We run indoor test pits filled with simulated lunar soil, and build our own pit equipment. Our clients need soil dug and moved without anyone stepping into the dust. We need a radio-driven regolith mining rover with a bucket ladder. It drives out, digs, carries the soil back and empties it into a bin. The operator sees the digging and the bin only through cameras.

The soil is fine, abrasive and clinging, about 1.5 t/m³ loose, with craters and stones, at 5 to 35 °C. The rover drives between pits through a gate, and a small hoist lifts it out empty. A helper on either side must be able to cut all power with one push. Our chargers and spare packs are 24 V class.

Our workshop saws, turns, mills, folds and welds. Local suppliers offer castings, mouldings, extrusions, laser and water-jet cutting, 3D printing, gears, coatings and circuit boards.

| Need | Target or limit |
|---|---|
| Number built | 2 a year |
| Load per trip | 30 kg |
| Empty mass | 80 kg at most (hoist) |
| Gate, driven through | 800 mm wide, 1,000 mm high |
| Length when driving | 1,500 mm at most |
| Bin rim | 550 mm above the floor |
| Depth of cut below the wheels | 50 mm at least |
| Speed on level ground | 0.3 m/s at least |
| Slope, loaded | 15° |
| Height difference between neighbouring wheels on a side, all touching | 150 mm |
| Loose stones passing underneath | 50 mm |
| Run | 15 min, from digging to emptied; bin within 10 m |
| Supply | 24 V, about 300 W on average, four runs a charge |
| Parts and bought-in work | €15,000 a rover at most |

**Design reasoning**

## What the pit asks

Thirty kilograms at 1.5 t/m³ is 20 litres. I allow 67 kg for the empty rover, so it weighs 97 kg loaded, or 952 N. The load cases are the loaded climb, the wheels pushing the buckets into a bank, and the lift raising a full hopper. For steering room in the gate I hold the width to 750 mm.

## Carrying low, emptying high

| Choice | Taken | Rejected, and why |
|---|---|---|
| Emptying | Hopper that tips over the tail | A fixed hopper with a 42° floor, 560 mm long in plan, rises 504 mm above its outlet. With the outlet over a 550 mm rim, it exceeds the gate's 1,000 mm |
| Ladder mount | On the hopper's nose | A tower on the body keeps weight forward when tipping, but needs its own lowering gear for the gate |
| Running gear | Six wheels on rockers and bogies | Four rigid wheels carry 238 N each instead of 159 N, and one hangs free on uneven ground |
| Bogie | Two parallel bars with upright legs | A single beam pivoted about 300 mm up, above the tyres: two wheels pushing 87 N each shift 174 × 0.30 / 0.38 = 137 N off the front wheel, nearly its whole load |

The parallel bars keep the legs upright, so drive torque does not tip the bogie. The price is six pivots a side. A centre-pivoted differential bar links the rockers and holds the body halfway between their angles.

## Hopper and lift

With the hopper down, the tub holds 21 litres level with its front lip. It is 264 mm wide inside. Two actuators of 400 mm stroke turn it through 90°. The floor then slopes 42° and the chute lip stands 604 mm high, about 135 mm behind the rear tyres. A slippery liner helps clinging soil to go; what stays behind must be measured.

The buckets heap soil behind the lip. I estimate that two strokes of the hopper to 40° shake it back and let the tub fill.

## Ladder and buckets

Two double-pitch chains carry 20 buckets at 76 mm pitch. Each bucket holds about 0.3 litre. At 35 rpm the 12-tooth sprockets move 2.3 buckets a second, so buckets one-third full dig 21 litres in 90 s. Two shakes, tipping and 20 m of driving bring a trip to about 5 min.

The ladder's steepest position puts the teeth 64 mm below the wheels. The foot bearing housings, wider than the buckets, then clear the surface by less than 2 mm. This ladder skims and does not trench.

## Force at each axis

| Axis | Needs | Has |
|---|---|---|
| Wheel | (952 sin 15° + 137 N rolling, estimated) × 0.115 / 6 = 7.3 N m | 10 N m rated, 15 peak |
| Hopper lift | About 340 N m on a 326 mm lever: 520 N each. At full tip the lever is 92 mm; a load that sticks asks about 710 N | 1,000 N each, current-limited |
| Ladder swing | Wheels push 6 × 10 / 0.115 = 520 N; in mid-cut, 520 × 0.57 / (2 × 0.125) = 1,190 N each; at the tooth tips about 1,280 N | 1,500 N each |
| Bucket chain | Lifting soil takes about 2 N m; the rest cuts | 17 N m, or 155 N at the teeth |

At the wheels' peak torque the swing actuators would see about 1,790 N, and 1,920 N at the tooth tips, above their rating, if the tyres gripped. The screws lock themselves, but that holding load needs testing, and the wheels' current limit must drop from 3.5 to 2.2 A while digging.

A loaded skid turn asks each wheel for 4 × 159 × 0.38 × 0.115 / (6 × 0.305) = 15 N m times the soil's side-grip coefficient, plus 2.6 N m for rolling. Above 0.49 that passes the rated 10 N m, so the coefficient must be measured and the gearing settled.

## Wheels that keep dust out

Each gearmotor lies in a turned tube clamped in its leg. The inner disc runs on a 65 × 85 mm sealed bearing round the tube, and the hub on a small bearing in the motor cap. The gearbox therefore carries little radial load. The motor shaft alone locates the wheel sideways; both bearings float. The shaft so takes the axial push of a skid turn, which must be checked against the gearbox's rating. Tyres have 15 ribs, 7 mm high.

## Pieces made two rovers at a time

At this volume the cost limit rules out moulds and dies. I use laser-cut sheet, stock tube, short turned parts and catalogue drives.

| Pieces | Material | Process and what it asks |
|---|---|---|
| Tray, side plates, panels, tub, deck | 5052-H32 | Laser, folded where needed; few bends, welded edges |
| Rails, bars, struts | 6061-T6 | Sawn tube; square ends |
| Rocker tube | 6061-T6, 30 × 5 | Bent soft, welded, then aged with its frame |
| Ladder arm | 6061-T4 | One bend |
| Legs, wheel discs, ladder rails, stop plates | 6061-T6 | Laser; critical bores machined |
| Lift bosses | 7075-T6 | Turned; screwed in, as this alloy can't be welded |
| Motor tubes, hubs, sleeves, other bosses | 6061-T6 | Turned; related seats in one chucking |
| Shafts and axle | Stainless 303 | Turned; shaft keyways milled |
| Buckets | Stainless 304, 1.5 mm | Laser, folded, corners welded |
| Tyres, motor end caps | PA12 | Powder printed; a tyre mould would serve only 12 tyres a year |
| Pivot bushes, chain guides, rub pads | Acetal | Turned or laser-cut |
| Liner | PP, 2 mm | Laser; clearance for thermal growth |

Beside the rocker tube's seams I estimate 95 MPa, against 170 MPa after ageing. A load test must confirm it.

## Power, stops and cables

A 25 V, 15 Ah pack gives 375 Wh. A gasketed box between the rockers holds it with the electronics. Two identical driver boards each serve three wheels and two actuators; a separate driver runs the chain.

Either stop button opens the contactor's coil circuit and cuts every supply rail. High on the rocker's side panel, a button could end up behind its lift actuator with the hopper tipped on uneven ground. So each stands on a 4 mm plate over the rear tyre, 345 mm above the floor. Seen from the rocker's axle it lies 208 mm away, 27° above level. The rocker adds 14.5° at most and the actuator leans no lower than 71°, which leaves 208 sin 29° − 20 − 20 = 61 mm free between them. A hand there stays over 400 mm from the open buckets.

One cable carries each wheel motor's or actuator's power and feedback through a gland. Front-wheel cables follow the lower bogie bars; ladder and camera cables cross at the hopper hinge. One camera watches the ladder's foot, the other the bin. The second rides on the hopper and looks level only with the hopper raised 24°, so the operator raises it that far before backing up.

## Building and servicing

Weld and wire the body, then fit the differential bar and axle. Weld the hopper, ream its lift sleeves, as welding draws them in, screw in its lift bosses, add the ladder, and hang them with shims that absorb welding error. Slide on the rockers with their wheels, then pin the lift actuators. The battery goes in last, from below. It charges in place through a capped socket. Chains are tightened by jack screws at the foot.

## Check against the brief

| Target | Verdict |
|---|---|
| 30 kg load | Volume met, 21 litres; filling by shaking to be tested |
| 80 kg empty | Estimated 67 kg; to be weighed. Hoist eyes aren't in the model yet and must be added |
| Gate | Met: 749 mm over screw heads, about 815 mm high with hopper down |
| Length | Met: about 1,320 mm with hopper down and ladder raised |
| Bin rim | Met by 54 mm on firm, level ground |
| 50 mm cut | Met: 64 mm on level ground |
| Speed | 0.36 m/s at rated motor speed; loaded speed to be tested |
| 15° slope | Torque suffices; grip to be tested |
| 150 mm between wheels | Missed: if the two sides step opposite ways, the rockers stop at 143 mm between middle and rear with front and middle level, or at about 95 mm a step if the three wheels stand on a stair. With one side uneven it is met, and front to middle allows 220 mm |
| 50 mm stones | Met on firm ground: 60 mm under the rear leg clamps. Tyres that sink over 10 mm miss it; if they do, the clamps must be raised |
| 15 min run | About 5 min calculated; to be tested |
| Four runs a charge | 300 of 375 Wh at 300 W; to be tested |
| Stop from either side | Met: 61 mm free between button and lift actuator in the worst pose |
| Cost | Not costed; laser-cut sheet, stock tube, printed tyres and catalogue drives serve it, but the parts list must be priced before release |
| Dust | Ball bearings and electronics sealed, plain bushes, rod ends and the backs of the stop buttons open; life to be tested |
| 5 to 35 °C | Not shown: the sealed box's heat at 35 °C has to be worked out |
| Chargers, spare packs | The socket takes 29.4 V at 4 A, the bay a 72 × 190 × 72 mm pack with an XT90 plug; the buyer has to say whether theirs suit |
| Radio and cameras | Wi-Fi and two cameras fitted; reach, views and stopping on a lost link to be tested |

Tipping swings the ladder's weight back. With a full load stuck at the chute, I estimate only 9° of slope in reserve, so it tips on level ground with the ladder drawn in. The computer must block full lift unless its inertial sensor reads level and the swing actuators report the ladder drawn in. A tipping test must set the limit. The chains run open in the dust and will wear. The jack screws take up 14 mm of chain, 0.9%; if a trial uses that up too soon, the chains need guards.

If the side plates take no bending, 1,000 N puts about 209 MPa in the lift bosses' 16 mm spigots. Beside unaged welds 6061 yields at about 115 MPa, so a welded boss could drop a full hopper. These are 7075-T6, which yields at over 450 MPa, each screwed into a sleeve that is welded through top rail and side plate. A proof load must confirm the sleeves' welds.

## Short rocker travel

The model that follows doesn't have this change yet. It holds up the release, as do the hoist eyes, the pricing of the parts list, the wheels' current limit and gearing, the tipping test and the lift's proof load.

- **Rocker travel:** 150 mm stairs need asin(1.5 × 150 / 570) = 23° each way, so the differential bar must sit further behind the cheeks that stop it. Clearances have to be worked out. Between stop button and lift actuator, 23° leaves only 208 sin 20° − 20 − 20 = 31 mm, so the button must move too.

design.py (build123d, millimetres) builds the pieces and their assembly, and ends with product, the parts list, where each made piece names the folder of its shop programs. Its other words: bodies: what moves as one, the first standing still; joins: how the copies of a body hold; joints: a tree, each at 0 in the pose drawn; stops: copies that meet at the end of a range; loops: pins that close a linkage; couples: gears, screws, belts and cables; rolls: how it runs on the floor; cables: drawn only; order: each copy with the way it comes from, and how far; show: about six seconds of the product at work; along: threaded on before the wire is fixed; digs: goes into the ground; carries: the load of its use; yearly: how many are made in a year; spec: the ratings, loads, sizes and flows of such a product; drives: what moves each axis; tools: tool points with their payload. Part 1 of 4:

FILE: design.py
"""Six-wheel regolith mining rover with a bucket ladder and a tipping hopper."""
import math
from collections import defaultdict

from build123d import *

# The ladder end is the front, at -x. Side-view points are (x, z); a name in _U is a distance from the centre plane.
NEAR, FAR = -1, 1
SIDES = {NEAR: "near", FAR: "far"}
EDGE = 0.5  # lead-in chamfer of turned pieces
CLEAR = {3: 3.4, 4: 4.5, 5: 5.5, 6: 6.6, 8: 9}  # clearance holes, ISO 273
PITCH = {3: 0.5, 4: 0.7, 5: 0.8, 6: 1, 8: 1.25, 12: 1.5}
WELD_GAP = 0.2  # a boss in its cut hole
TIGHT = 0.02  # of a bearing's outer ring in aluminium (N7)


def polar(length, angle, start=(0, 0)):
    return (start[0] + length * math.cos(math.radians(angle)), start[1] + length * math.sin(math.radians(angle)))


def heading(a, b):
    return math.degrees(math.atan2(b[1] - a[1], b[0] - a[0]))


def about(origin, points, angle=0):
    """Side-view points as seen from an origin whose x runs at an angle; a corner's radius is kept."""
    return [(*polar(math.dist(origin, p[:2]), heading(origin, p) - angle), *p[2:]) for p in points]


# ---- Wheels
WHEEL_PITCH, AXLE_Z = 380, 115
TYRE_U, TYRE_W, TYRE_END_R, TYRE_CROWN_R, TYRE_WALL = 238, 134, 92, 108, 3.5
GROUSERS, GROUSER_T = 15, 4  # plain ribs, evenly spaced
GROUSER_H = AXLE_Z - TYRE_CROWN_R
DISC_D, DISC_RIM_R, DISC_SUNK, DISC_SCREWS, DISC_SCREW_R = 172, 72, 1, 5, 79
OUTER_DISC_T, SPOKES, SPOKE_W, DISC_HUB_R, DISC_PILOT = 3, 10, 7, 23, 18
INNER_DISC_T, INNER_SPOKE_W, INNER_HUB_R, INNER_LIP_D = 12, 12, 50, 80
TYRE_BOSS_D, TYRE_BOSS_H, TAPPING_PILOT = 11, 16, 3.4
WHEEL_BEARING, HUB_BEARING, SHAFT_BEARING = (65, 85, 10), (20, 32, 7), (15, 32, 9)  # ISO 15: 6813, 6804, 6002
MOTOR_U, MOTOR_D, MOTOR_GEAR, MOTOR_CAN_D, MOTOR_CAN, ENCODER_H = 335, 56, 61.5, 52, 70, 12
MOTOR_SHAFT_D, MOTOR_SHAFT, MOTOR_COLLAR_D, MOTOR_PILOT_D, MOTOR_PCD, MOTOR_TAP = 12, 35, 15, 32, 44, 10
MOTOR_KEY, MOTOR_KEY_AT, MOTOR_KEYWAY = (4, 22, 2.5), 22, 7.8  # DIN 6885 A: width, length, depth in the shaft; the hub's, from the axis
MOTOR_END_TAP, HUB_WASHER = 13, (4.3, 15, 1.5)  # the end screw holds the hub against the shaft's collar
MOTOR_SOCKET, MOTOR_SOCKET_Y, PLUG_PROUD = (12.6, 10, 7.4), -6, 8  # it lies flat on the encoder, and opens toward the leg
MOTOR_END = -MOTOR_GEAR - MOTOR_CAN - ENCODER_H
LEG_U, LEG_T, LEG_W, LEG_RING_D, LEG_SLIT = 194, 20, 25, 83, 5
LEG_FACE_U = LEG_U + LEG_T
LEG_EAR_W, LEG_EAR_END, LEG_CLAMP_R = 28, 53, 45
TUBE_END_U, TUBE_STOCK, TUBE_BORE, TUBE_SEAT, TUBE_SLIP = 348, 70, 58, 58.5, 64.8
TUBE_SCREW_AT, CAP_SPIGOT, CAP_FLANGE, HUB_SCREW_R = 7, 13, 3, 15
# The end cap and its cable lie close along the leg, outside the ladder's width.
END_CAP_H, END_CAP_R, END_CAP_WALL, END_CAP_SPIGOT, END_CAP_BORE, END_CAP_SPOUT = 14, 32.5, 2, 5, 53, 22
END_CAP_EAR, END_CAP_EAR_T, END_CAP_SCREWS = 9, 3, [(-37, 0), (37, 0)]
GROMMET_HOLE, GROMMET_LIP, CABLE_D = 8, 1.5, 5.5
MOTOR_CABLE_U = MOTOR_U + MOTOR_END - MOTOR_SOCKET[2] / 2
SINK_M3, SINK_M4, HEAD_BELOW = 6.7, 9, 0.3  # ISO 10642; the wheel's bearing slides over the heads in the motor tube
# The motor's shaft sets the wheel's place, so both wheel bearings float. The large one is trapped between the tube's shoulder
# and the disc's lip, the small one between the cap's shoulder and the hub's
WHEEL_FLOAT, HUB_FLOAT = 1, 0.5
WHEEL_BEARING_U = TYRE_U + DISC_SUNK
TUBE_SHOULDER_U, TUBE_JOURNAL = WHEEL_BEARING_U - WHEEL_FLOAT, WHEEL_BEARING[2] + 2 * WHEEL_FLOAT
OUTER_DISC_U = TYRE_U + TYRE_W - DISC_SUNK - OUTER_DISC_T
HUB_U = TUBE_END_U + CAP_FLANGE - HUB_BEARING[2]
# Turned pieces are rows of (diameter, length) from z = 0, outside and inside.
# The ring of each wheel bearing that turns is pressed on first; the one that stands slides on its seat (g6, G7), so no press goes through the balls.
SLIDING = 0.02
TUBE_OUT = [(64.96, LEG_T), (TUBE_STOCK, TUBE_SHOULDER_U - LEG_FACE_U), (WHEEL_BEARING[0] - SLIDING, TUBE_JOURNAL),
            (TUBE_SLIP, TUBE_END_U - TUBE_SHOULDER_U - TUBE_JOURNAL)]
TUBE_IN = [(TUBE_BORE, TUBE_END_U - LEG_U - CAP_SPIGOT - 1), (TUBE_SEAT, CAP_SPIGOT + 1)]
CAP_OUT = [(TUBE_SEAT - 0.06, CAP_SPIGOT), (TUBE_SLIP, CAP_FLANGE)]
CAP_IN = [(MOTOR_PILOT_D + 0.1, 5), (28, 4 - HUB_FLOAT), (HUB_BEARING[1] + SLIDING, HUB_BEARING[2] + HUB_FLOAT)]
HUB_OUT = [(HUB_BEARING[0] + 0.01, HUB_BEARING[2]), (23.5, 6), (42, OUTER_DISC_U - HUB_U - HUB_BEARING[2] - 6), (DISC_PILOT - 0.2, 2.5)]
INNER_DISC_IN = [(INNER_LIP_D, INNER_DISC_T - WHEEL_BEARING[2]), (WHEEL_BEARING[1] - TIGHT, WHEEL_BEARING[2])]
HUB_IN = [(MOTOR_SHAFT_D + 0.03, OUTER_DISC_U - HUB_U + 2.5)]

# ---- Bogies
BOGIE_X, BAR_Z = -WHEEL_PITCH / 2, (260, 345)
BAR_H, BAR_W, BAR_WALL, BAR_END = 25, 20, 2, 16
PIN_D, PIN_SUNK, BOGIE_SUNK = 10, 5, 10  # ISO 7379, M8; each shoulder stands in a bored seat, which keeps the bending off its neck
BUSH_D, BUSH_L, BUSH_FLANGE, PLAY = 14, 14, 1.9, 0.1  # pressed in, and trapped by its flange
BUSH_OUT, BUSH_IN = [(BUSH_D + 0.06, BUSH_L), (18, BUSH_FLANGE)], [(PIN_D + 0.1, BUSH_L + BUSH_FLANGE)]
# A sleeve, welded through the bar at each pivot, backs both bushes over their whole length: 15 MPa in a loaded skid turn
BAR_SLEEVE_D, BAR_SLEEVE_L, BAR_SLEEVE_U = 18, 31, LEG_FACE_U + PLAY + BUSH_FLANGE
BAR_SLEEVE_OUT, BAR_SLEEVE_IN, BAR_HOLE_D = [(BAR_SLEEVE_D, BAR_SLEEVE_L)], [(BUSH_D, BAR_SLEEVE_L)], BAR_SLEEVE_D + 0.25
BAR_U = BAR_SLEEVE_U + (BAR_SLEEVE_L - BAR_W) / 2
STOP_D, STOP_H = 44, 27  # the two bars close on it at each end of their swing
STOP_OUT, STOP_IN = [(STOP_D, STOP_H)], [(CLEAR[6], 15), (11, STOP_H - 15)]
BOGIE_SWING = math.degrees(math.acos((STOP_D + BAR_H) / (BAR_Z[1] - BAR_Z[0])))
POST_W, POST_Z, POST_STEP_Z = 30, (245, 365), 358

# ---- Rockers
FRAME_U = LEG_U + LEG_T / 2
PIVOT = (265, 250)  # the rockers' axle, on whose ends the lift actuators stand
ROCKER_D, ROCKER_WALL, ROCKER_BEND_R, ROCKER_SLOPE, ROCKER_KNEE, ROCKER_L = 30, 5, 60, 17.5, (BOGIE_X, 457), 745
PANEL_T, PANEL_BAND, SPINE_W = 2, 24, 40
WINDOW_Z = 375  # the inner panel is whole below its windows, where the front strut's seams end
PANEL_DROP = math.sqrt(ROCKER_D ** 2 - LEG_T ** 2) / 2  # where the panels meet the tube
PANEL = [(*polar(PANEL_DROP, ROCKER_SLOPE - 90, polar(195, ROCKER_SLOPE, ROCKER_KNEE)), 0), (127, 264, 15), (245, 220, 20), (352, 226, 12),
         (365, 248, 12), (345, 325, 0), (522, 648, 8), (*polar(PANEL_DROP, ROCKER_SLOPE - 90, polar(ROCKER_L - 10, ROCKER_SLOPE, ROCKER_KNEE)), 0)]
STRUT_W, STRUT_WALL, STRUT_INSET = LEG_T, 2, 14
FRONT_STRUT, REAR_STRUT = (18, 245), (40, 300)  # start along the panel's edge, length
REAR_LEG_LEAN = 14
BOSS_D, ROCKER_BOSS_U, ROCKER_BUSH = 32, (174, 218), (20, 23, 16.5, 30, 1.5)
ROCKER_BOSS_OUT, ROCKER_BOSS_IN = [(BOSS_D, ROCKER_BOSS_U[1] - ROCKER_BOSS_U[0])], [(ROCKER_BUSH[1], ROCKER_BOSS_U[1] - ROCKER_BOSS_U[0])]
# Over the rear tyre a stop button stays 60 clear of its lift actuator, however rocker and hopper stand
STOP_BUTTON, STOP_BUTTON_HOLE = (450, 345), 22.3  # IEC 60947-5-1, size D22
STOP_PLATE, STOP_PLATE_T = [(332, 243, 10), (360, 243, 10), (478, 317, 25), (478, 373, 25), (308, 352, 12)], 4  # held by the rear leg's screws
STOP_U = LEG_FACE_U + PANEL_T + STOP_PLATE_T
BUTTON_PROUD, BUTTON_DEEP, BUTTON_TRAVEL, CONTACTS_W = 22, 25, 4, 26
PANEL_MOUNTS = [(485, 619), (399, 470)]

# ---- Differential
LINK_Z, LINK_U, DIFF_X = 400, 165, 375
BALL_W, BALL_D, ROD_END_L, JAM_NUT_H, SLEEVE_L = 12, 15.88, 42, 4, 56
DIFF_T, DIFF_MID_W, DIFF_END_W, SHIM_T, DIFF_BUSH = 6, 40, 22, 1, (PIN_D, 12, 10, 18, 1)
DIFF_Z = (LINK_Z - BALL_W / 2 - DIFF_T, LINK_Z + BALL_W / 2)  # two bars, with the links' balls and the shelf's nose between them
SHELF_T, SHELF_X, SHELF_Z = 10, (285, 328), DIFF_Z[1] - DIFF_BUSH[4] - 0.05
SLEEVE_OUT, SLEEVE_IN = [(14, SLEEVE_L)], [(8, SLEEVE_L)]
LINK_BOSS_L = LEG_FACE_U + PANEL_T - LINK_U - BALL_W / 2  # through both panels
LINK_BOSS_OUT = [(12, 3), (16, LINK_BOSS_L - 3)]

# ---- Body
BOX_X, BOX_Z, BOX_U, TRAY_T, CHEEK_T = (25, 345), (125, 220), 121, 2, 4
RIM_T, RIM_W, GASKET_T, GASKET_SET, LID_T = 6, 16, 3, 2, 2
GASKET_STOP_D = 7  # a spacer round each screw limits the squeeze to a third
HINGE = (510, 668)  # the hopper tips about this
CHEEK_STOP_X = 332
CHEEK = [(BOX_X[0] - 2, BOX_Z[0] - 2, 4), (BOX_X[1] + 2, BOX_Z[0] - 2, 4), (BOX_X[1] + 2, 230, 20), (CHEEK_STOP_X, 300, 20), (CHEEK_STOP_X, 420, 10),
         (537, 673, 15), (513, 693, 15), (250, 410, 40), (222, BOX_Z[1] + 4, 20), (BOX_X[0] - 2, BOX_Z[1] + 4, 4)]
WEB_T, WEB_START, WEB_L, WEB_INSET, WEB_BAND = 2, 5, 275, 4, 22  # braces the cheeks' arms along their rear edges
LID_SCREW_X = (BOX_X[0] + RIM_W / 2, 130, 225, BOX_X[1] - RIM_W / 2)
LID_SCREWS = [(x, side * (BOX_U - RIM_W / 2)) for x in LID_SCREW_X for side in SIDES] + [(LID_SCREW_X[0], 0), (LID_SCREW_X[-1], 0)]
AXLE_D, AXLE_END_U, AXLE_SET_U, CLIP_U, CLIP_GROOVE = 20, 255, 148, 220.7, (19, 1.3)  # DIN 471 groove
AXLE_BOSS_END_U = ROCKER_BOSS_U[0] - ROCKER_BUSH[4] - 0.2
AXLE_BOSS_OUT, AXLE_BOSS_IN = [(28, CHEEK_T), (BOSS_D, AXLE_BOSS_END_U - BOX_U - CHEEK_T)], [(AXLE_D + 0.03, AXLE_BOSS_END_U - BOX_U)]
AXLE_JOURNAL = (AXLE_D - 0.04, 85)
AXLE_OUT = [AXLE_JOURNAL, (AXLE_D, 2 * (AXLE_END_U - AXLE_JOURNAL[1])), AXLE_JOURNAL]
END_TAP = PIN_SUNK + 17  # thread depth under a shoulder screw
PIN_SEAT = [(8, END_TAP - PIN_SUNK), (PIN_D, PIN_SUNK)]
BOARD_L, BOARD_W, BOARD_T, BOARD_AT, BOARD_HOLE_IN = 140, 64, 1.6, (118, 70), 4.5
CHANNELS, CHANNEL_PITCH, SOCKET_Y, POWER_SOCKET, LINK_SOCKET = 5, 25, -22, (50, 20), (-52, 20)
BOARD_HOLES = [(a * (BOARD_L / 2 - BOARD_HOLE_IN), b * (BOARD_W / 2 - BOARD_HOLE_IN)) for a in SIDES for b in SIDES]
MOTOR_SOCKETS = [((k - CHANNELS // 2) * CHANNEL_PITCH, SOCKET_Y) for k in range(CHANNELS)]
GLAND_X, GLAND_Z = [BOARD_AT[0] + (k - CHANNELS // 2) * CHANNEL_PITCH for k in range(7)], 185  # M12 x 1.5, EN 62444
SOCKET_X = 43  # the charging socket on the near side, the aerial on the far one
CHEEK_TAPS = [(x, GLAND_Z) for x in (SOCKET_X, *GLAND_X)]
BRIDGE_ABOVE, HEAT_PAD = 13, (14, 12, 7)  # a bridge's centre from its socket's; the pad under it is squeezed by 1, and leads its heat into the tray
BRIDGES = [(x, y + BRIDGE_ABOVE) for x, y in MOTOR_SOCKETS]
FRONT_CAMERA_Z, FRONT_CAMERA_HOLE, FRONT_CAMERA_DEEP = 185, 22.3, 18  # it looks under the tub at the ladder's foot and the ground ahead
CAMERA_SEAL_T, CAMERA_SEAL_SET = 1.5, 1.2
STANDOFF_D, STANDOFF_H, CLINCH_D = 4.2, 8, 5.4  # self-clinching M3 standoffs and M4 nuts
COMPUTER_AT, COMPUTER_HOLES = (91, 0), [(x, y) for x in (-39, 19) for y in (-24.5, 24.5)]
BRIDGE_AT, BRIDGE_HOLES = (163, 0), [(x, y) for x in (-13, 13) for y in (-27, 27)]
CONTACTOR_H, CONVERTER_H, FUSES_H = 42, 18, 30
CONTACTOR_AT, CONVERTER_AT, FUSES_AT, FOOT_HOLES = (205, 0), (205, 66), (205, -66), [(0, -26), (0, 26)]
BATTERY, BATTERY_X, PAD_T, PAD_SET = (72, 190, 72), 274, 6, 4
BATTERY_PLUG, BATTERY_PLUG_AT = (21, 50, 11), (250, 40)
STRAP_W, STRAP_T, STRAP_FOOT, STRAP_Y, STRAP_TAB = 20, 1.5, 16, 80, (40, 16)
# The pack is charged in place. A band holds it up in the straps when the hatch is off; the hatch's pads steady it.
BAND_W, BAND_T, PAD_W, PAD_X = 20, 1.2, 22, 23
HATCH_T, HATCH_LAND, HATCH_OPEN = 3, 18, (BATTERY[0] / 2 + 1, BATTERY[1] / 2 + 4)
HATCH_SCREWS = [(BATTERY_X + way * (HATCH_OPEN[0] + HATCH_LAND / 2), k * (HATCH_OPEN[1] + HATCH_LAND / 2) / 3) for way in SIDES for k in (-3, -1, 1, 3)]
LOGGER_AT, LOGGER_CUT, BREAKER_AT, BREAKER_CUT, BEZEL = (55, 178), (84, 44), (-50, 178), (38, 20), 4
FLOOR_Z = BOX_Z[0] + TRAY_T
BOARD_STANDOFFS = [(BOARD_AT[0] + x, side * BOARD_AT[1] + y) for side in SIDES for x, y in BOARD_HOLES]
MODULE_STANDOFFS = [(at[0] + x, at[1] + y) for at, bores in ((COMPUTER_AT, COMPUTER_HOLES), (BRIDGE_AT, BRIDGE_HOLES)) for x, y in bores]
STANDOFFS = BOARD_STANDOFFS + MODULE_STANDOFFS
FOOT_NUTS = [(at[0] + x, at[1] + y) for at in (CONTACTOR_AT, CONVERTER_AT, FUSES_AT) for x, y in FOOT_HOLES]
CLINCH_NUTS = FOOT_NUTS + HATCH_SCREWS

# ---- Hopper
RAIL_START, RAIL_SLOPE, RAIL_L, RAIL_W, RAIL_WALL, CROSS_BAR_AT, LIFT_AT = (-62, 1000), -25.6, 665, 25, 2, 95, 217
PLATE_U, PLATE_T = 176, 3
SPARE_HOLES, SPARE_D = (30, 175), 8  # right through side plate and rail


def on_rail(along, below=RAIL_W / 2):
    return polar(below, RAIL_SLOPE - 90, polar(along, RAIL_SLOPE, RAIL_START))


LIFT_PIN = on_rail(LIFT_AT)
SIDE_PLATE = [(*RAIL_START, 2), (-232, 864, 10), (-250, 804, 15), (-215, 744, 15), (-160, 710, 20), (115, 722, 20), (455, 655, 0), (522, 644, 15),
              (551, 690, 8), (*on_rail(RAIL_L + 3, 0), 3)]
# Hinge and ladder pivot: the screw's head lies sunk in its boss, 8 inside the rocker's tube. The welded widths may stray by 2 a side:
# shims from 0 to 4 set the end play, and the head has as much room under it
PIVOT_SHIM_T, PIVOT_SINK = 2, (17, 7)
PIVOT_BOSS_L = BUSH_L + PIVOT_SINK[1]
PIVOT_BOSS_U = PLATE_U + PLATE_T - PIVOT_BOSS_L
SEAT_U = PIVOT_BOSS_U - BUSH_FLANGE - PLAY - PIVOT_SHIM_T  # where the hinge bar and the ladder's trunnions end
PIVOT_BOSS_OUT, PIVOT_BOSS_IN = [(26, PIVOT_BOSS_L - PLATE_T), (22, PLATE_T)], [(BUSH_D, BUSH_L), PIVOT_SINK]
RUB_SCREWS, RUB_W, RUB_T = [(-224, 856), (-236, 812)], 16, 8  # they hold a pad, which takes the ladder's side load
RUB_SPAN = math.dist(*RUB_SCREWS)
HINGE_BAR_OUT = [(20, 2 * SEAT_U)]
# 1000 N asks 209 MPa of a lift boss's spigot, too much for 6061 beside a weld: the boss is 7075, screwed into a welded sleeve
LIFT_SLEEVE_U, LIFT_SLEEVE_D, LIFT_SLEEVE_L = PLATE_U - RAIL_W - 2, 20, RAIL_W + PLATE_T + 4
LIFT_BOSS_U = LIFT_SLEEVE_U + 0.5  # the end washer clamps the sleeve
LIFT_BOSS_OUT = [(16, LIFT_SLEEVE_L - 0.5), (25, AXLE_END_U - LIFT_SLEEVE_U - LIFT_SLEEVE_L)]
LIFT_SLEEVE_OUT, LIFT_SLEEVE_IN = [(LIFT_SLEEVE_D, LIFT_SLEEVE_L)], [(LIFT_BOSS_OUT[0][0] + 0.03, LIFT_SLEEVE_L)]
LIFT_HOLE = LIFT_SLEEVE_D + 0.25
TUB_U, TUB_T, TUB_LAND, TUB_BEND_R, TUB_FLANGE_U, TUB_TOP, CHUTE_R = 132, 1.5, 1.5, 6, 168, (115, 620), 70
# With the hopper down the tub holds 21 litres level, 31 kg. The buckets heap 11 behind the lip; two strokes up to 40 degrees shake it back and fill the rest.
TUB = [(-125, 785), (-228, 590), (-208, 550), (55, 500), (615, 754)]  # the floor's upper face, from the front lip to the chute
COVER_T = 2
# Tipped, the floor slopes 42 degrees; soil slides on the white liner from about 22.
LINER_T, LINER_START, LINER_SCREWS = 2, 8, [(25, -100), (25, 0), (25, 100), (280, -100), (280, 100), (575, -70), (575, 70)]
ANCHOR, ANCHOR_WASHER, ANCHOR_WASHER_T, SMALL_PIN_D = (-10, 788), 25, 2, 8
TIE_MOUNTS, TIE_MOUNT_W, TIE_MOUNT_H = [(302, 798), (455, 722)], 22, 4
CAMERA_AT, CAMERA_U, CAMERA_R = (422, 820), 163, 20
CAMERA_SCREWS, BRACKET_T, BRACKET_W = (530, 555), 3, 44  # the screws lie flush, clear of the rocker
CLIP_W, CLIP_BASE, CLIP_BELOW, CLIPS_AT = 20, 1, 40, (560, 430)  # cable clips, inside the side plates
LIFT_ACTUATOR = dict(closed=510, stroke=400, pin=PIN_D, eye=19.8, rod=25, tube=40, case=44, motor=38, offset=42, gear=36, can=95, nose=26)
SWING_ACTUATOR = dict(closed=185, stroke=75, pin=SMALL_PIN_D, eye=19, rod=20, tube=27, case=35, motor=31, offset=32, gear=26, can=58,
                      nose=24)

# ---- Ladder: s runs down it from the head shaft, n square to it toward the loaded run
HEAD, LADDER_SLOPE = (-155, 942), 43
# Each chain is set to 400 N. On the foot sprockets the two long links then hold a bucket against 10 N m, the rated cut's moment.
CHAIN_PITCH, CHAIN_LINKS, TEETH, BUCKET_EVERY, CHAIN_U = 25.4, 60, 12, 3, 70  # ISO 1275, 208B
ROLLER_D, LINK_H, INNER_W, LINK_T, CHAIN_PIN_D = 8.51, 11.8, 7.75, 1.6, 4.45
TAB_H, TAB_HOLE, TAB_PITCH, TAB_L = 9.1, 12.7, 12.7, 23  # an A2 attachment, with two holes
CENTRES = (CHAIN_LINKS - TEETH) / 2 * CHAIN_PITCH
PITCH_R = CHAIN_PITCH / 2 / math.sin(math.pi / TEETH)
SPROCKET_T, SPROCKET_L, SPROCKET_HUB, SPROCKET_BORE = 7.2, 26, 40, 17
KEY_W, KEY_L, KEY_SUNK = 5, 20, 3  # DIN 6885 A
# A bucket's rear screws are at x = 0. So far from its front edge, it pours onto the lip of the one ahead, which leads the soil into the tub.
BUCKET_W, BUCKET_T, BUCKET_FRONT, BUCKET_HEEL, BUCKET_HEEL_R, BUCKET_OPEN, BUCKET_LIP = 170, 1.5, 28, -46, 6, 52, 66
BUCKET_TEETH, TOOTH_H, TOOTH_TIP = 7, 9, 4  # the serrated lip cuts the soil
BUCKET_SIDE = [(BUCKET_FRONT, 9, 2), (-9, 49, 2), (-42, 7, 2)]  # its rear edge is welded to the lip
LADDER_U, LADDER_T, LADDER_HALF, LADDER_END_HALF, LADDER_WINDOWS = 90, 5, 33, 45, (115, 255, 345, 490)
PILOT_D, SHAFT_GATE, BOLT_R, TAKE_UP = 40, 19, 32.5, 7
TUBE_W, TUBE_WALL, CRADLE_N, CRADLE_U, CROSS_TUBES, SIDE_BAR_S = 20, 2, -20, 156, (190, 414), (70, 470)
ARM_D, ARM_WALL, ARM_BEND_R, ARM_N, ARM_END_S = 20, 2, 45, -142, 214
# The swing actuators work on a lever of 125: the wheels' whole push on the buckets, 520 N, asks 1190 N of each.
LADDER_PIVOT, SWING_PIN = (85, -48), (192, -130)
GUSSET_T = 6
GUSSET = [(69, -12, 3), (69, -60, 12), (208, -152, 8), (257, -152, 5), (257, -128, 5), (170, -58, 25), (170, -12, 3)]
CLEVIS = [(181, -119, 8), (181, -140, 8), (207, -152, 8), (257, -152, 5), (257, -132, 5), (207, -119, 10)]  # outer cheek of the swing pin
CORNER_T, CORNER = 3, [(372, -12, 4), (372, -28, 4), (407, -75, 4), (424, -75, 4), (445, -28, 4), (445, -12, 4)]
GUSSET_U = CRADLE_U - TUBE_W / 2 - GUSSET_T
TRUNNION_U = GUSSET_U - 4
TRUNNION_OUT = [(16, GUSSET_U + GUSSET_T - TRUNNION_U), (20, SEAT_U - GUSSET_U - GUSSET_T)]
TRUNNION_IN = [(8, SEAT_U - TRUNNION_U - PIN_SUNK), PIN_SEAT[1]]
# The swing actuator's foot pin goes in from inside the tub, and ends flush with the washer
ANCHOR_END_U, ANCHOR_TAP, SPACER_U = PLATE_U + PLATE_T + ANCHOR_WASHER_T, 11, TUB_U - 1
ANCHOR_BOSS_OUT = [(14, PLATE_T + ANCHOR_WASHER_T), (18, PLATE_U - CRADLE_U - TUBE_W / 2)]
ANCHOR_BOSS_IN = [(6, ANCHOR_TAP), (SMALL_PIN_D + 0.2, ANCHOR_END_U - ANCHOR_TAP - CRADLE_U - TUBE_W / 2)]
ANCHOR_HOLE = ANCHOR_BOSS_OUT[0][0] + WELD_GAP
SPACER_OUT = [(ANCHOR_BOSS_OUT[0][0], TUB_U + TUB_T - SPACER_U), (18, CRADLE_U - TUBE_W / 2 - TUB_U - TUB_T)]
SPACER_IN = [(SMALL_PIN_D + 0.2, CRADLE_U - TUBE_W / 2 - SPACER_U)]
DECK_S, DECK_U, DECK_T, DECK_SKIRT = (170, 535), 122, 2, 22
GUIDE_W, GUIDE_T, GUIDE_SCREWS = 18, 8, (215, 350, 485)
LUG_S, LUG_T, LUG_W, LUG_H = 548, 10, 20, 18  # its jack screw tensions the chain
HOUSING_D, HOUSING_H, HOUSING_SPIGOT, HOUSING_GRIP, HOUSING_SINK_D = 92, 28, 4, 12, 13
HOUSING_OUT = [(PILOT_D - 0.3, HOUSING_SPIGOT), (HOUSING_D, HOUSING_H)]
HOUSING_IN = [(27, HOUSING_SPIGOT + HOUSING_H - 10), (SHAFT_BEARING[1] - TIGHT, 10)]
JOURNAL_U = LADDER_U + LADDER_T + HOUSING_H - 10
SHAFT_END_U = JOURNAL_U + SHAFT_BEARING[2] - 0.3
COLLAR_U = CHAIN_U + SPROCKET_T / 2 - SPROCKET_L
WORM_W, WORM_HALF, WORM_OFFSET, WORM_MOTOR_D, WORM_MOTOR_L = 56, 40, 30, 54, 100
WORM_BORE, WORM_SLEEVE_L, WORM_PILOT, WORM_TAP = 14, 63, (55, 2.5), 11  # worm gearbox size 030, with 4 x M6 on 65
WORM_PROUD = (WORM_SLEEVE_L - WORM_W) / 2
WORM_U = LADDER_U + LADDER_T
SHAFT_FAR_END = [(SHAFT_BEARING[0], SHAFT_END_U - JOURNAL_U), (SPROCKET_BORE - 0.02, JOURNAL_U - COLLAR_U), (22, 2 * COLLAR_U)]
FOOT_SHAFT_OUT = SHAFT_FAR_END + SHAFT_FAR_END[1::-1]
HEAD_SHAFT_OUT = SHAFT_FAR_END + [(SPROCKET_BORE - 0.02, WORM_U - WORM_PROUD - COLLAR_U), (WORM_BORE - 0.02, WORM_SLEEVE_L - 0.5)]
SPROCKET_KEYS = [(SHAFT_END_U + way * (COLLAR_U + SPROCKET_L / 2), SPROCKET_BORE) for way in SIDES]  # along the shaft from its far end; seat
HEAD_KEYS = SPROCKET_KEYS + [(SHAFT_END_U + WORM_U + WORM_W / 2, WORM_BORE)]
SHAFT_TAP, END_WASHER, WASHER_T = 14, (6.4, 20, 2), 1.6


def on_ladder(s, n):
    return polar(n, LADDER_SLOPE + 90, polar(-s, LADDER_SLOPE, HEAD))


def up_ladder(points):
    """Ladder points in a sketch whose x runs toward the head."""
    return [(-s, n, *rest) for s, n, *rest in points]


# ---- Sketch helpers
LOW = (Align.CENTER, Align.CENTER, Align.MIN)
UP, DOWN, ACROSS = (0, 0, 1), (0, 0, -1), (0, 1, 0)


def outline(corners, plane=Plane.XY):
    """A closed figure through corners (x, y) or (x, y, radius)."""
    with BuildSketch(plane, mode=Mode.PRIVATE) as figure:
        with BuildLine():
            Polyline(*[c[:2] for c in corners], close=True)
        make_face()
        for c in corners:
            if len(c) > 2 and c[2]:
                fillet(figure.vertices().sort_by_distance((c[0], c[1], 0))[0], c[2])
    return figure.sketch


def turns(points):
    """The angle through which a line turns left at each inner point."""
    return [(heading(b, c) - heading(a, b) + 180) % 360 - 180 for a, b, c in zip(points, points[1:], points[2:])]


def folded(points, thickness, radius):
    """Corners of a folded sheet's section: one face runs through the points, and the metal lies to its right."""
    angles = [0, *turns(points), 0]
    ways = [heading(a, b) for a, b in zip(points, points[1:])]
    face = [(*p, a and radius + thickness * (a < 0)) for p, a in zip(points, angles)]
    back = [(*polar(thickness / math.cos(math.radians(a / 2)), way + a / 2 - 90, p), a and radius + thickness * (a > 0))
            for p, a, way in zip(points, angles, ways[:1] + ways)]
    return face + back[::-1]


def contour(rows, inside=False):
    """(radius, z) along one face of a turned piece, with a lead-in on each edge that stands out."""
    way, z, points = -1 if inside else 1, 0, []
    for k, (d, length) in enumerate(rows):
        drops = [way * (d - rows[j][0]) / 2 if 0 <= j < len(rows) else EDGE + 1 for j in (k - 1, k + 1)]
        first, last = (0 if drop < 0 or (inside and d <= 8) else min(drop, EDGE) for drop in drops)
        points += [(d / 2 - way * first, z), (d / 2, z + EDGE * bool(first)), (d / 2, z + length - EDGE * bool(last)),
                   (d / 2 - way * last, z + length)]
        z += length
    return [p for p, before in zip(points, [None, *points]) if not before or math.dist(p, before) > 1e-6]


def length_of(rows):
    return sum(length for _, length in rows)


def half_section(outside, inside=None):
    return outline(contour(outside) + (contour(inside, True) if inside else [(0, 0), (0, length_of(outside))])[::-1], Plane.XZ)


def turned(outside, inside=None):
    with BuildPart() as piece:
        revolve(half_section(outside, inside), Axis.Z)
    return piece.part


def drill(d, depth, at, along, point=True, sink=0):
    """Takes a hole out of the piece in hand, with the drill's point and a 90 degree countersink."""
    mouth = [(sink / 2, 0), (d / 2, (sink - d) / 2)] if sink else [(d / 2, 0)]
    plane = Plane(at, z_dir=along)
    section = outline([(0, -1), (mouth[0][0], -1), *mouth, (d / 2, depth), (0, depth + 0.3 * d * point)],
                      Plane(at, x_dir=plane.x_dir, z_dir=-plane.y_dir))
    revolve(section, Axis(at, along), mode=Mode.SUBTRACT)


def pin_seat(at, along, depth=PIN_SUNK):
    drill(PIN_D, depth, at, along, point=False, sink=PIN_D + 2 * EDGE)


def radial(r, angle, z):
    """Mouth and direction of a hole that runs toward the z axis."""
    return (*polar(r, angle), z), (*polar(-1, angle), 0)


def box_section(w, h, wall):
    with BuildSketch(Plane.YZ, mode=Mode.PRIVATE) as section:
        Rectangle(w, h)
        Rectangle(w - 2 * wall, h - 2 * wall, mode=Mode.SUBTRACT)
    return section.sketch


def box_tube(w, h, wall, length):
    with BuildPart() as tube:
        extrude(box_section(w, h, wall), length)
    return tube.part


def bent_tube(d, wall, first, angle, radius, second):
    """Along +y, then turning toward +x; first and second are measured to the corner."""
    with BuildPart() as tube:
        with BuildLine():
            FilletPolyline((0, 0), (0, first), polar(second, 90 - angle, (0, first)), radius=radius)
        with BuildSketch(Plane.XZ):
            Circle(d / 2)
            Circle(d / 2 - wall, mode=Mode.SUBTRACT)
        sweep()
    return tube.part


def holes(points, d):
    """Round holes as a sketch of their own."""
    with BuildSketch(mode=Mode.PRIVATE) as circles:
        with Locations(*[p[:2] for p in points]):
            Circle(d / 2)
    return circles.sketch


def plate(corners, thickness, *bores):
    """A flat piece; each of the bores is (points, diameter)."""
    with BuildPart() as piece:
        extrude(outline(corners), thickness, dir=UP)
        for points, d in bores:
            extrude(holes(points, d), thickness, mode=Mode.SUBTRACT)
    return piece.part


def oblong(x0, x1, y0, y1, radius=0):
    return [(x0, y0, radius), (x1, y0, radius), (x1, y1, radius), (x0, y1, radius)]


def ring_of(radius, count, start=0):
    return [polar(radius, start + 360 * k / count) for k in range(count)]


# ---- Wheel pieces
def make_tyre():
    inner, outer = DISC_SUNK + INNER_DISC_T, TYRE_W - DISC_SUNK - OUTER_DISC_T  # the discs' seats
    recess = DISC_D / 2 + 0.3

    def barrel(grow, floor):
        with BuildSketch(Plane.XZ, mode=Mode.PRIVATE) as half:
            with BuildLine():
                ThreePointArc((TYRE_END_R + grow, 0), (TYRE_CROWN_R + grow, TYRE_W / 2), (TYRE_END_R + grow, TYRE_W))
                Polyline((TYRE_END_R + grow, TYRE_W), (floor, TYRE_W), (floor, 0), (TYRE_END_R + grow, 0))
            make_face()
        return half.sketch

    with BuildPart() as grouser:
        extrude(barrel(GROUSER_H, TYRE_END_R - 2), GROUSER_T / 2, both=True)
    with BuildPart() as room:
        revolve(barrel(-TYRE_WALL, 0), Axis.Z)
        with Locations((0, 0, (inner + outer) / 2)):
            Cylinder(AXLE_Z, outer - inner - 2 * TYRE_WALL, mode=Mode.INTERSECT)
    with BuildPart() as tyre:
        revolve(barrel(0, DISC_RIM_R), Axis.Z)
        with PolarLocations(0, GROUSERS, 270):
            add(grouser.part)
        add(room.part, mode=Mode.SUBTRACT)
        Cylinder(recess, inner, align=LOW, mode=Mode.SUBTRACT)
        with Locations((0, 0, outer)):
            Cylinder(recess, TYRE_W - outer, align=LOW, mode=Mode.SUBTRACT)
        with Locations((0, 0, inner), (0, 0, outer - TYRE_BOSS_H)):
            with PolarLocations(DISC_SCREW_R, DISC_SCREWS):
                Cylinder(TYRE_BOSS_D / 2, TYRE_BOSS_H, align=LOW)
                Cylinder(TAPPING_PILOT / 2, TYRE_BOSS_H, align=LOW, mode=Mode.SUBTRACT)
    return tyre.part


def spoked(hub_r, count, width):
    with BuildSketch(mode=Mode.PRIVATE) as windows:
        Circle(DISC_RIM_R)
        Circle(hub_r, mode=Mode.SUBTRACT)
        with PolarLocations(DISC_D / 4, count):
            Rectangle(DISC_D / 2, width, mode=Mode.SUBTRACT)
        fillet(windows.vertices(), 3)
    with BuildSketch(mode=Mode.PRIVATE) as disc:
        Circle(DISC_D / 2)
        add(windows.sketch, mode=Mode.SUBTRACT)
    return disc.sketch


def make_outer_wheel_disc():
    with BuildPart() as disc:
        extrude(spoked(DISC_HUB_R, SPOKES, SPOKE_W), OUTER_DISC_T)
        Hole(DISC_PILOT / 2)
        with PolarLocations(HUB_SCREW_R, 4, 45):
            Hole(CLEAR[5] / 2)
        with PolarLocations(DISC_SCREW_R, DISC_SCREWS):
            Hole(CLEAR[4] / 2)
    return disc.part


def make_inner_wheel_disc():
    with BuildPart() as disc:
        extrude(spoked(INNER_HUB_R, DISC_SCREWS, INNER_SPOKE_W), INNER_DISC_T)
        revolve(outline([(0, 0), (INNER_LIP_D / 2, 0), *contour(INNER_DISC_IN, True)[2:], (0, INNER_DISC_T)], Plane.XZ), Axis.Z, mode=Mode.SUBTRACT)
        with PolarLocations(DISC_SCREW_R, DISC_SCREWS):
            Hole(CLEAR[4] / 2)
    return disc.part


def make_wheel_hub():
    with BuildPart() as hub:
        revolve(half_section(HUB_OUT, HUB_IN), Axis.Z)
        with PolarLocations(HUB_SCREW_R, 4, 45):
            Hole(2.5)
        Box(MOTOR_KEYWAY, MOTOR_KEY[0], length_of(HUB_OUT), align=(Align.MIN, Align.CENTER, Align.MIN), mode=Mode.SUBTRACT)
    return hub.part


CAP_SCREWS, CAP_TAP = (0, 90, 180, 270), 8


def make_motor_cap():
    with BuildPart() as cap:
        revolve(half_section(CAP_OUT, CAP_IN), Axis.Z)
        with PolarLocations(MOTOR_PCD / 2, 4, 45):
            Hole(CLEAR[5] / 2)
        for angle in CAP_SCREWS:
            drill(3, CAP_TAP + 2, *radial(CAP_OUT[0][0] / 2, angle, CAP_SPIGOT - TUBE_SCREW_AT))
    return cap.part


def make_motor_tube():
    with BuildPart() as tube:
        revolve(half_section(TUBE_OUT, TUBE_IN), Axis.Z)
        for angle in CAP_SCREWS:
            drill(CLEAR[3], 6, *radial(TUBE_SLIP / 2, angle, length_of(TUBE_OUT) - TUBE_SCREW_AT), sink=SINK_M3 + 2 * HEAD_BELOW)
    return tube.part


GROMMET_AT = (0, END_CAP_R, MOTOR_CABLE_U - LEG_U + END_CAP_H)


def make_end_cap():
    """A cup over the motor's plug, with a flat spout for the grommet."""
    with BuildPart() as cap:
        with BuildSketch():
            Circle(END_CAP_R)
            Rectangle(END_CAP_SPOUT, END_CAP_R, align=(Align.CENTER, Align.MIN))
        extrude(amount=END_CAP_H)
        with BuildSketch(Plane.XY.offset(END_CAP_H)):
            SlotCenterToCenter(math.dist(*END_CAP_SCREWS), END_CAP_EAR)
            add(holes(END_CAP_SCREWS, CLEAR[3]), mode=Mode.SUBTRACT)
        extrude(amount=-END_CAP_EAR_T)
        with BuildSketch(Plane.XY.offset(END_CAP_WALL)):
            Circle(END_CAP_BORE / 2)
            Rectangle(END_CAP_SPOUT - 2 * END_CAP_WALL, END_CAP_R - END_CAP_WALL, align=(Align.CENTER, Align.MIN))
        extrude(amount=END_CAP_H, mode=Mode.SUBTRACT)
        with BuildSketch(Plane.XY.offset(END_CAP_H)):
            Circle(TUBE_BORE / 2 - 0.25)
            Circle(END_CAP_BORE / 2, mode=Mode.SUBTRACT)
            Rectangle(END_CAP_SPOUT - 2 * END_CAP_WALL, END_CAP_R, align=(Align.CENTER, Align.MIN), mode=Mode.SUBTRACT)
        extrude(amount=END_CAP_SPIGOT)
        chamfer(cap.edges().group_by(Axis.Z)[-1].sort_by(SortBy.LENGTH)[-1], EDGE)
        drill(GROMMET_HOLE, END_CAP_WALL + 1, GROMMET_AT, (0, -1, 0), point=False)
    return cap.part


LEG_HOLES = [(0, z - AXLE_Z) for z in BAR_Z]


def leg_outline():
    with BuildSketch(mode=Mode.PRIVATE) as leg:
        Circle(LEG_RING_D / 2)
        with Locations((0, LEG_HOLES[1][1] / 2)):
            SlotCenterToCenter(LEG_HOLES[1][1], LEG_W, rotation=90)
        with Locations((0, -LEG_EAR_END / 2)):
            Rectangle(LEG_EAR_W, LEG_EAR_END)
        fillet(leg.vertices().filter_by(lambda v: 0 < v.Y < LEG_RING_D and abs(v.X) < LEG_W), 15)
        fillet(leg.vertices().group_by(Axis.Y)[0], 2)
    return leg.sketch


def make_leg():
    with BuildPart() as leg:
        extrude(leg_outline(), LEG_T)
        drill(WHEEL_BEARING[0], LEG_T, (0, 0, LEG_T), (0, 0, -1), point=False, sink=WHEEL_BEARING[0] + 2 * EDGE)
        with Locations(*LEG_HOLES):
            Hole(4)
        for at in LEG_HOLES:
            pin_seat((*at, LEG_T), DOWN, BOGIE_SUNK)
        for at in END_CAP_SCREWS:
            drill(3, CAP_TAP, (*at, 0), UP, point=False)
            drill(2.5, CAP_TAP + 3, (*at, 0), UP)
        drill(CLEAR[5], LEG_EAR_W / 2, (LEG_EAR_W / 2, -LEG_CLAMP_R, LEG_T / 2), (-1, 0, 0), point=False)
        drill(5, LEG_EAR_W / 2, (-LEG_EAR_W / 2, -LEG_CLAMP_R, LEG_T / 2), (1, 0, 0), point=False)
        with Locations((0, -LEG_EAR_END, 0)):
            Box(LEG_SLIT, LEG_EAR_END, LEG_T, align=LOW, mode=Mode.SUBTRACT)
    return leg.part


# ---- Bogie and rocker pieces
BAR_HOLES = [BAR_END + k * WHEEL_PITCH / 2 for k in range(3)]
POST_HOLES = [(BAR_Z[0] - POST_Z[0], 8), (sum(BAR_Z) / 2 - POST_Z[0], 6), (BAR_Z[1] - POST_Z[0], 8)]


def make_bogie_bar():
    with BuildPart() as bar:
        extrude(box_section(BAR_H, BAR_W, BAR_WALL), WHEEL_PITCH + 2 * BAR_END)
        with Locations(*[(x, 0) for x in BAR_HOLES]):
            Hole(BAR_HOLE_D / 2)
    return bar.part


def make_bar_sleeve():
    return turned(BAR_SLEEVE_OUT, BAR_SLEEVE_IN)


def make_pivot_bush():
    return turned(BUSH_OUT, BUSH_IN)


def make_bogie_stop():
    return turned(STOP_OUT, STOP_IN)


def make_bogie_post():
    with BuildPart() as post:
        Box(POST_Z[1] - POST_Z[0], POST_W, POST_W, align=(Align.MIN, Align.CENTER, Align.CENTER))
        with Locations((0, 0, LEG_T / 2)):  # the pivot face lies in the plane of the legs
            Box(POST_STEP_Z - POST_Z[0], POST_W, POST_W, align=(Align.MIN, Align.CENTER, Align.MIN), mode=Mode.SUBTRACT)
        for x, d in POST_HOLES:
            with Locations((x, 0)):
                Hole(d / 2)
        for x, _ in POST_HOLES[::2]:
            pin_seat((x, 0, LEG_T / 2), DOWN, BOGIE_SUNK)
    return post.part


ROCKER_BEND = (ROCKER_D, ROCKER_WALL, ROCKER_KNEE[1] - POST_Z[1], 90 - ROCKER_SLOPE, ROCKER_BEND_R, ROCKER_L)
REAR_AXLE = (WHEEL_PITCH, AXLE_Z)
REAR_LEG_SCREWS = [polar(y, 90 + REAR_LEG_LEAN, REAR_AXLE) for _, y in LEG_HOLES]
LINK_PIN = (PIVOT[0], LINK_Z)
PANEL_BORES = [([(0, 0)], BOSS_D + WELD_GAP), (about(PIVOT, REAR_LEG_SCREWS), CLEAR[8]),
               (about(PIVOT, [LINK_PIN]), LINK_BOSS_OUT[1][0] + WELD_GAP)]


def make_rocker_tube():
    return bent_tube(*ROCKER_BEND)


def make_near_side_panel():
    return plate(about(PIVOT, PANEL), PANEL_T, *PANEL_BORES)


def make_far_side_panel():
    return make_near_side_panel()


def make_stop_plate():
    return plate(about(PIVOT, STOP_PLATE), STOP_PLATE_T, (about(PIVOT, REAR_LEG_SCREWS), CLEAR[8]), (about(PIVOT, [STOP_BUTTON]), STOP_BUTTON_HOLE))


def make_inner_panel():
    with BuildSketch(mode=Mode.PRIVATE) as windows:
        offset(outline(about(PIVOT, [p[:2] for p in PANEL])), -PANEL_BAND, kind=Kind.INTERSECTION)
        Rectangle(SPINE_W, 2 * ROCKER_L, mode=Mode.SUBTRACT)
        with Locations((0, WINDOW_Z - PIVOT[1])):
            Rectangle(2 * ROCKER_L, ROCKER_L, align=(Align.CENTER, Align.MAX), mode=Mode.SUBTRACT)
        fillet(windows.vertices(), 8)
    with BuildPart() as panel:
        add(plate(about(PIVOT, PANEL), PANEL_T, *PANEL_BORES))
        extrude(windows.sketch, PANEL_T, dir=UP, mode=Mode.SUBTRACT)
    return panel.part


def make_front_strut():
    return box_tube(STRUT_W, STRUT_W, STRUT_WALL, FRONT_STRUT[1])


def make_rear_strut():
    return box_tube(STRUT_W, STRUT_W, STRUT_WALL, REAR_STRUT[1])


def make_rocker_boss():
    return turned(ROCKER_BOSS_OUT, ROCKER_BOSS_IN)


def make_link_boss():
    with BuildPart() as boss:
        revolve(half_section(LINK_BOSS_OUT), Axis.Z)
        drill(8, PIN_SEAT[0][1] + 3, (0, 0, 0), UP)
    return boss.part


def make_link_sleeve():
    return turned(SLEEVE_OUT, SLEEVE_IN)


DIFF_END = LINK_U + DIFF_END_W / 2
DIFF_BAR = [(DIFF_MID_W / 2, 0, 100), (DIFF_END_W / 2, DIFF_END, 9), (-DIFF_END_W / 2, DIFF_END, 9), (-DIFF_MID_W / 2, 0, 100),
            (-DIFF_END_W / 2, -DIFF_END, 9), (DIFF_END_W / 2, -DIFF_END, 9)]
DIFF_HOLES, DIFF_HOLE_D = [(0, -LINK_U), (0, LINK_U)], 8.2


def make_differential_bar():
    return plate(DIFF_BAR, DIFF_T, ([(0, 0)], PIN_D), (DIFF_HOLES, DIFF_HOLE_D))


# ---- Body pieces
def make_cheek():
    return plate(about(PIVOT, CHEEK), CHEEK_T, ([(0, 0)], AXLE_BOSS_OUT[0][0] + WELD_GAP), (about(PIVOT, [HINGE]), HINGE_BAR_OUT[0][0] + WELD_GAP),
                 (about(PIVOT, CHEEK_TAPS), 12))


def make_web():
    with BuildSketch(mode=Mode.PRIVATE) as windows:
        inside = (WEB_L - 2 * WEB_BAND, 2 * (BOX_U - WEB_BAND))
        Rectangle(*inside)
        for way in SIDES:
            Rectangle(2 * WEB_L, WEB_BAND, rotation=way * heading((0, 0), inside), mode=Mode.SUBTRACT)
        fillet(windows.vertices(), 6)
    with BuildPart() as web:
        Box(WEB_L, 2 * BOX_U, WEB_T, align=LOW)
        extrude(windows.sketch, WEB_T, dir=UP, mode=Mode.SUBTRACT)
    return web.part


def round_hatch(margin, radius):
    x, y = (half + margin for half in HATCH_OPEN)
    return oblong(BATTERY_X - x, BATTERY_X + x, -y, y, radius)


def make_hatch():
    return plate(round_hatch(HATCH_LAND, 6), HATCH_T, (HATCH_SCREWS, CLEAR[4]))


def make_hatch_gasket():
    with BuildPart() as gasket:
        add(plate(round_hatch(HATCH_LAND, 6), GASKET_T, (HATCH_SCREWS, GASKET_STOP_D)))
        extrude(outline(round_hatch(0, 3)), GASKET_T, dir=UP, mode=Mode.SUBTRACT)
    return gasket.part


def bezel_gasket(cut):
    with BuildPart() as gasket:
        with BuildSketch():
            Rectangle(cut[0] + 2 * BEZEL, cut[1] + 2 * BEZEL)
            Rectangle(*cut, mode=Mode.SUBTRACT)
        extrude(amount=GASKET_T)
    return gasket.part


def make_logger_gasket():
    return bezel_gasket(LOGGER_CUT)


def make_breaker_gasket():
    return bezel_gasket(BREAKER_CUT)


TRAY_H = BOX_Z[1] - RIM_T - BOX_Z[0]
TRAY = [(BOX_X[0] + TRAY_T, TRAY_H), (BOX_X[0] + TRAY_T, TRAY_T), (BOX_X[1] - TRAY_T, TRAY_T), (BOX_X[1] - TRAY_T, TRAY_H)]
REAR_CUTS = [(LOGGER_AT, LOGGER_CUT), (BREAKER_AT, BREAKER_CUT)]


def make_tray():
    with BuildPart() as tray:
        extrude(outline(folded(TRAY, TRAY_T, TRAY_T), Plane.XZ), BOX_U, both=True)
        extrude(holes(STANDOFFS, STANDOFF_D), TRAY_T, mode=Mode.SUBTRACT)
        extrude(holes(CLINCH_NUTS, CLINCH_D), TRAY_T, mode=Mode.SUBTRACT)
        extrude(outline(round_hatch(0, 3)), TRAY_T, dir=UP, mode=Mode.SUBTRACT)
        for (y, z), size in REAR_CUTS:
            with Locations((BOX_X[1], y, z - BOX_Z[0])):
                Box(4 * TRAY_T, *size, mode=Mode.SUBTRACT)
        drill(FRONT_CAMERA_HOLE, TRAY_T, (BOX_X[0], 0, FRONT_CAMERA_Z - BOX_Z[0]), (1, 0, 0), point=False)
    return tray.part


def box_frame(thickness, hole, inset=0):
    with BuildPart() as frame:
        add(plate(oblong(BOX_X[0], BOX_X[1], inset - BOX_U, BOX_U - inset, 2 * inset), thickness, (LID_SCREWS, hole)))
        extrude(outline(oblong(BOX_X[0] + RIM_W, BOX_X[1] - RIM_W, RIM_W - BOX_U, BOX_U - RIM_W, 4)), thickness, dir=UP, mode=Mode.SUBTRACT)
    return frame.part


def make_rim():
    return box_frame(RIM_T, 4)


def make_lid_gasket():
    return box_frame(GASKET_T, GASKET_STOP_D, 1)


def make_lid():
    return plate(oblong(BOX_X[0], BOX_X[1], 1 - BOX_U, BOX_U - 1, 3), LID_T, (LID_SCREWS, CLEAR[4]))


SHELF = [(SHELF_X[0] - DIFF_X, -BOX_U), (SHELF_X[1] - DIFF_X, -BOX_U), (24, 0, 30), (SHELF_X[1] - DIFF_X, BOX_U), (SHELF_X[0] - DIFF_X, BOX_U),
         (-50, 0, 100)]


def make_shelf():
    return plate(SHELF, SHELF_T, ([(0, 0)], DIFF_BUSH[1]))


def make_axle_boss():
    with BuildPart() as boss:
        revolve(half_section(AXLE_BOSS_OUT, AXLE_BOSS_IN), Axis.Z)
        drill(6, BOSS_D / 2 - 5, *radial(BOSS_D / 2, 0, AXLE_SET_U - BOX_U), point=False)
    return boss.part


def tap_ends(rows, d, depth, ends=(0, 1)):
    for end in ends:
        drill(d, depth, (0, 0, end * length_of(rows)), (0, 0, 1 - 2 * end))


def seat_ends(rows, ends=(0, 1)):
    """Thread and seat of a shoulder screw."""
    tap_ends(rows, 8, END_TAP + 3, ends)
    for end in ends:
        pin_seat((0, 0, end * length_of(rows)), (0, 0, 1 - 2 * end))


CLIP_GROOVES = [AXLE_END_U - CLIP_U - CLIP_GROOVE[1] + 0.05, AXLE_END_U + CLIP_U - 0.05]


def make_axle():
    with BuildPart() as axle:
        revolve(half_section(AXLE_OUT), Axis.Z)
        for z in CLIP_GROOVES:
            revolve(outline(oblong(CLIP_GROOVE[0] / 2, AXLE_D, z, z + CLIP_GROOVE[1]), Plane.XZ), Axis.Z, mode=Mode.SUBTRACT)
        seat_ends(AXLE_OUT)
    return axle.part


def make_hinge_bar():
    with BuildPart() as bar:
        revolve(half_section(HINGE_BAR_OUT), Axis.Z)
        seat_ends(HINGE_BAR_OUT)
    return bar.part

STRAP_HALF, STRAP_TOP = BATTERY[0] / 2 + 0.3 + STRAP_T, BATTERY[2] + STRAP_T
STRAP = [(-STRAP_HALF - STRAP_FOOT, STRAP_T), (-STRAP_HALF, STRAP_T), (-STRAP_HALF, STRAP_TOP), (STRAP_HALF, STRAP_TOP), (STRAP_HALF, STRAP_T),
         (STRAP_HALF + STRAP_FOOT, STRAP_T)]


TAB_Y = BATTERY[1] / 2 - STRAP_Y + 0.3 + STRAP_T
STRAP_END = [(0, STRAP_TOP), (TAB_Y, STRAP_TOP), (TAB_Y, STRAP_TOP - STRAP_TAB[1])]  # folds down over the pack's end


def make_battery_strap():
    with BuildPart() as strap:
        extrude(outline(folded(STRAP, STRAP_T, STRAP_T), Plane.XZ), STRAP_W / 2, both=True)
        extrude(outline(folded(STRAP_END, STRAP_T, STRAP_T), Plane.YZ), STRAP_TAB[0] / 2, both=True)
    return strap.part


def make_battery_pad():
    return plate(oblong(-PAD_W / 2, PAD_W / 2, 2 - BATTERY[1] / 2, BATTERY[1] / 2 - 2, 4), PAD_T)


def make_driver_board():
    return plate(oblong(-BOARD_L / 2, BOARD_L / 2, -BOARD_W / 2, BOARD_W / 2), BOARD_T, (BOARD_HOLES, 3.2))


# ---- Hopper pieces
def make_near_side_plate():
    return plate(about(HINGE, SIDE_PLATE), PLATE_T, (about(HINGE, [HINGE, on_ladder(*LADDER_PIVOT)]), PIVOT_BOSS_OUT[1][0] + WELD_GAP),
                 (about(HINGE, [LIFT_PIN]), LIFT_SLEEVE_D + WELD_GAP),
                 (about(HINGE, [ANCHOR]), ANCHOR_HOLE), (about(HINGE, [on_rail(along) for along in SPARE_HOLES]), SPARE_D),
                 (about(HINGE, RUB_SCREWS), CLEAR[5]))


def make_far_side_plate():
    with BuildPart() as side:
        add(make_near_side_plate())
        extrude(holes(about(HINGE, [on_rail(d) for d in CAMERA_SCREWS]), 4), PLATE_T, mode=Mode.SUBTRACT)
    return side.part


def make_near_top_rail():
    with BuildPart() as rail:
        extrude(box_section(RAIL_W, RAIL_W, RAIL_WALL), RAIL_L)
        with Locations((LIFT_AT, 0)):
            Hole(LIFT_HOLE / 2)
        with Locations(*[(along, 0) for along in SPARE_HOLES]):
            Hole(SPARE_D / 2)
    return rail.part


def make_far_top_rail():
    with BuildPart() as rail:
        add(make_near_top_rail())
        for x in CAMERA_SCREWS:
            drill(4, 2 * RAIL_WALL, (x, 0, -RAIL_W / 2), UP)
    return rail.part


CROSS_BAR_L, CROSS_TUBE_L = 2 * (PLATE_U - RAIL_W), 2 * CRADLE_U - TUBE_W


def make_cross_bar():
    return box_tube(RAIL_W, RAIL_W, RAIL_WALL, CROSS_BAR_L)


def make_pivot_boss():
    return turned(PIVOT_BOSS_OUT, PIVOT_BOSS_IN)


RUB_HOLES = [(0, 0), (RUB_SPAN, 0)]


def make_rub_pad():
    return plate(oblong(-RUB_W / 2, RUB_SPAN + RUB_W / 2, -RUB_W / 2, RUB_W / 2, 6), RUB_T, (RUB_HOLES, 5))


def make_lift_sleeve():
    return turned(LIFT_SLEEVE_OUT, LIFT_SLEEVE_IN)


def make_lift_boss():
    with BuildPart() as boss:
        revolve(half_section(LIFT_BOSS_OUT), Axis.Z)
        seat_ends(LIFT_BOSS_OUT, [1])
        tap_ends(LIFT_BOSS_OUT, 6, SHAFT_TAP + 3, [0])
    return boss.part


TUB_HALF = TUB_U + TUB_T + TUB_LAND
TUB_FLOOR = about(TUB[3], TUB, heading(TUB[3], TUB[4]))  # the long slope lies along x


def make_tub_floor():
    with BuildPart() as floor:
        extrude(outline(folded(TUB_FLOOR, TUB_T, TUB_BEND_R), Plane.XZ), TUB_HALF, both=True)
        fillet(floor.edges().filter_by(Axis.Z).group_by(Axis.X)[-1], CHUTE_R)
        extrude(holes(LINER_SCREWS, CLEAR[4]), -TUB_T, mode=Mode.SUBTRACT)
    return floor.part


def make_tub_liner():
    half, end = TUB_U - 1.5, TUB_FLOOR[-1][0] - 3  # room for it to grow in the warm
    return plate([(LINER_START, -half, 2), (end, -half, CHUTE_R - 3), (end, half, CHUTE_R - 3), (LINER_START, half, 2)], LINER_T,
                 (LINER_SCREWS, CLEAR[5]))


def tub_wall_corners():
    """The wall below its bend; x runs along the top rail's underside."""
    floor = about(on_rail(0, RAIL_W), TUB, RAIL_SLOPE)
    (x0, y0), (x1, y1) = floor[3:]
    tail = (TUB_TOP[1], y0 + (y1 - y0) * (TUB_TOP[1] - x0) / (x1 - x0))
    return [(TUB_TOP[0], -2 * TUB_T), (TUB_TOP[0], -12), floor[0], *[(*p, TUB_BEND_R) for p in floor[1:4]], tail, (TUB_TOP[1], -2 * TUB_T)]


TUB_FLANGE = [(-3 * TUB_T, TUB_T), (-TUB_T, TUB_T), (-TUB_T, TUB_FLANGE_U - TUB_U)]
TUB_WALL_BORE = (about(on_rail(0, RAIL_W), [ANCHOR], RAIL_SLOPE), ANCHOR_HOLE)
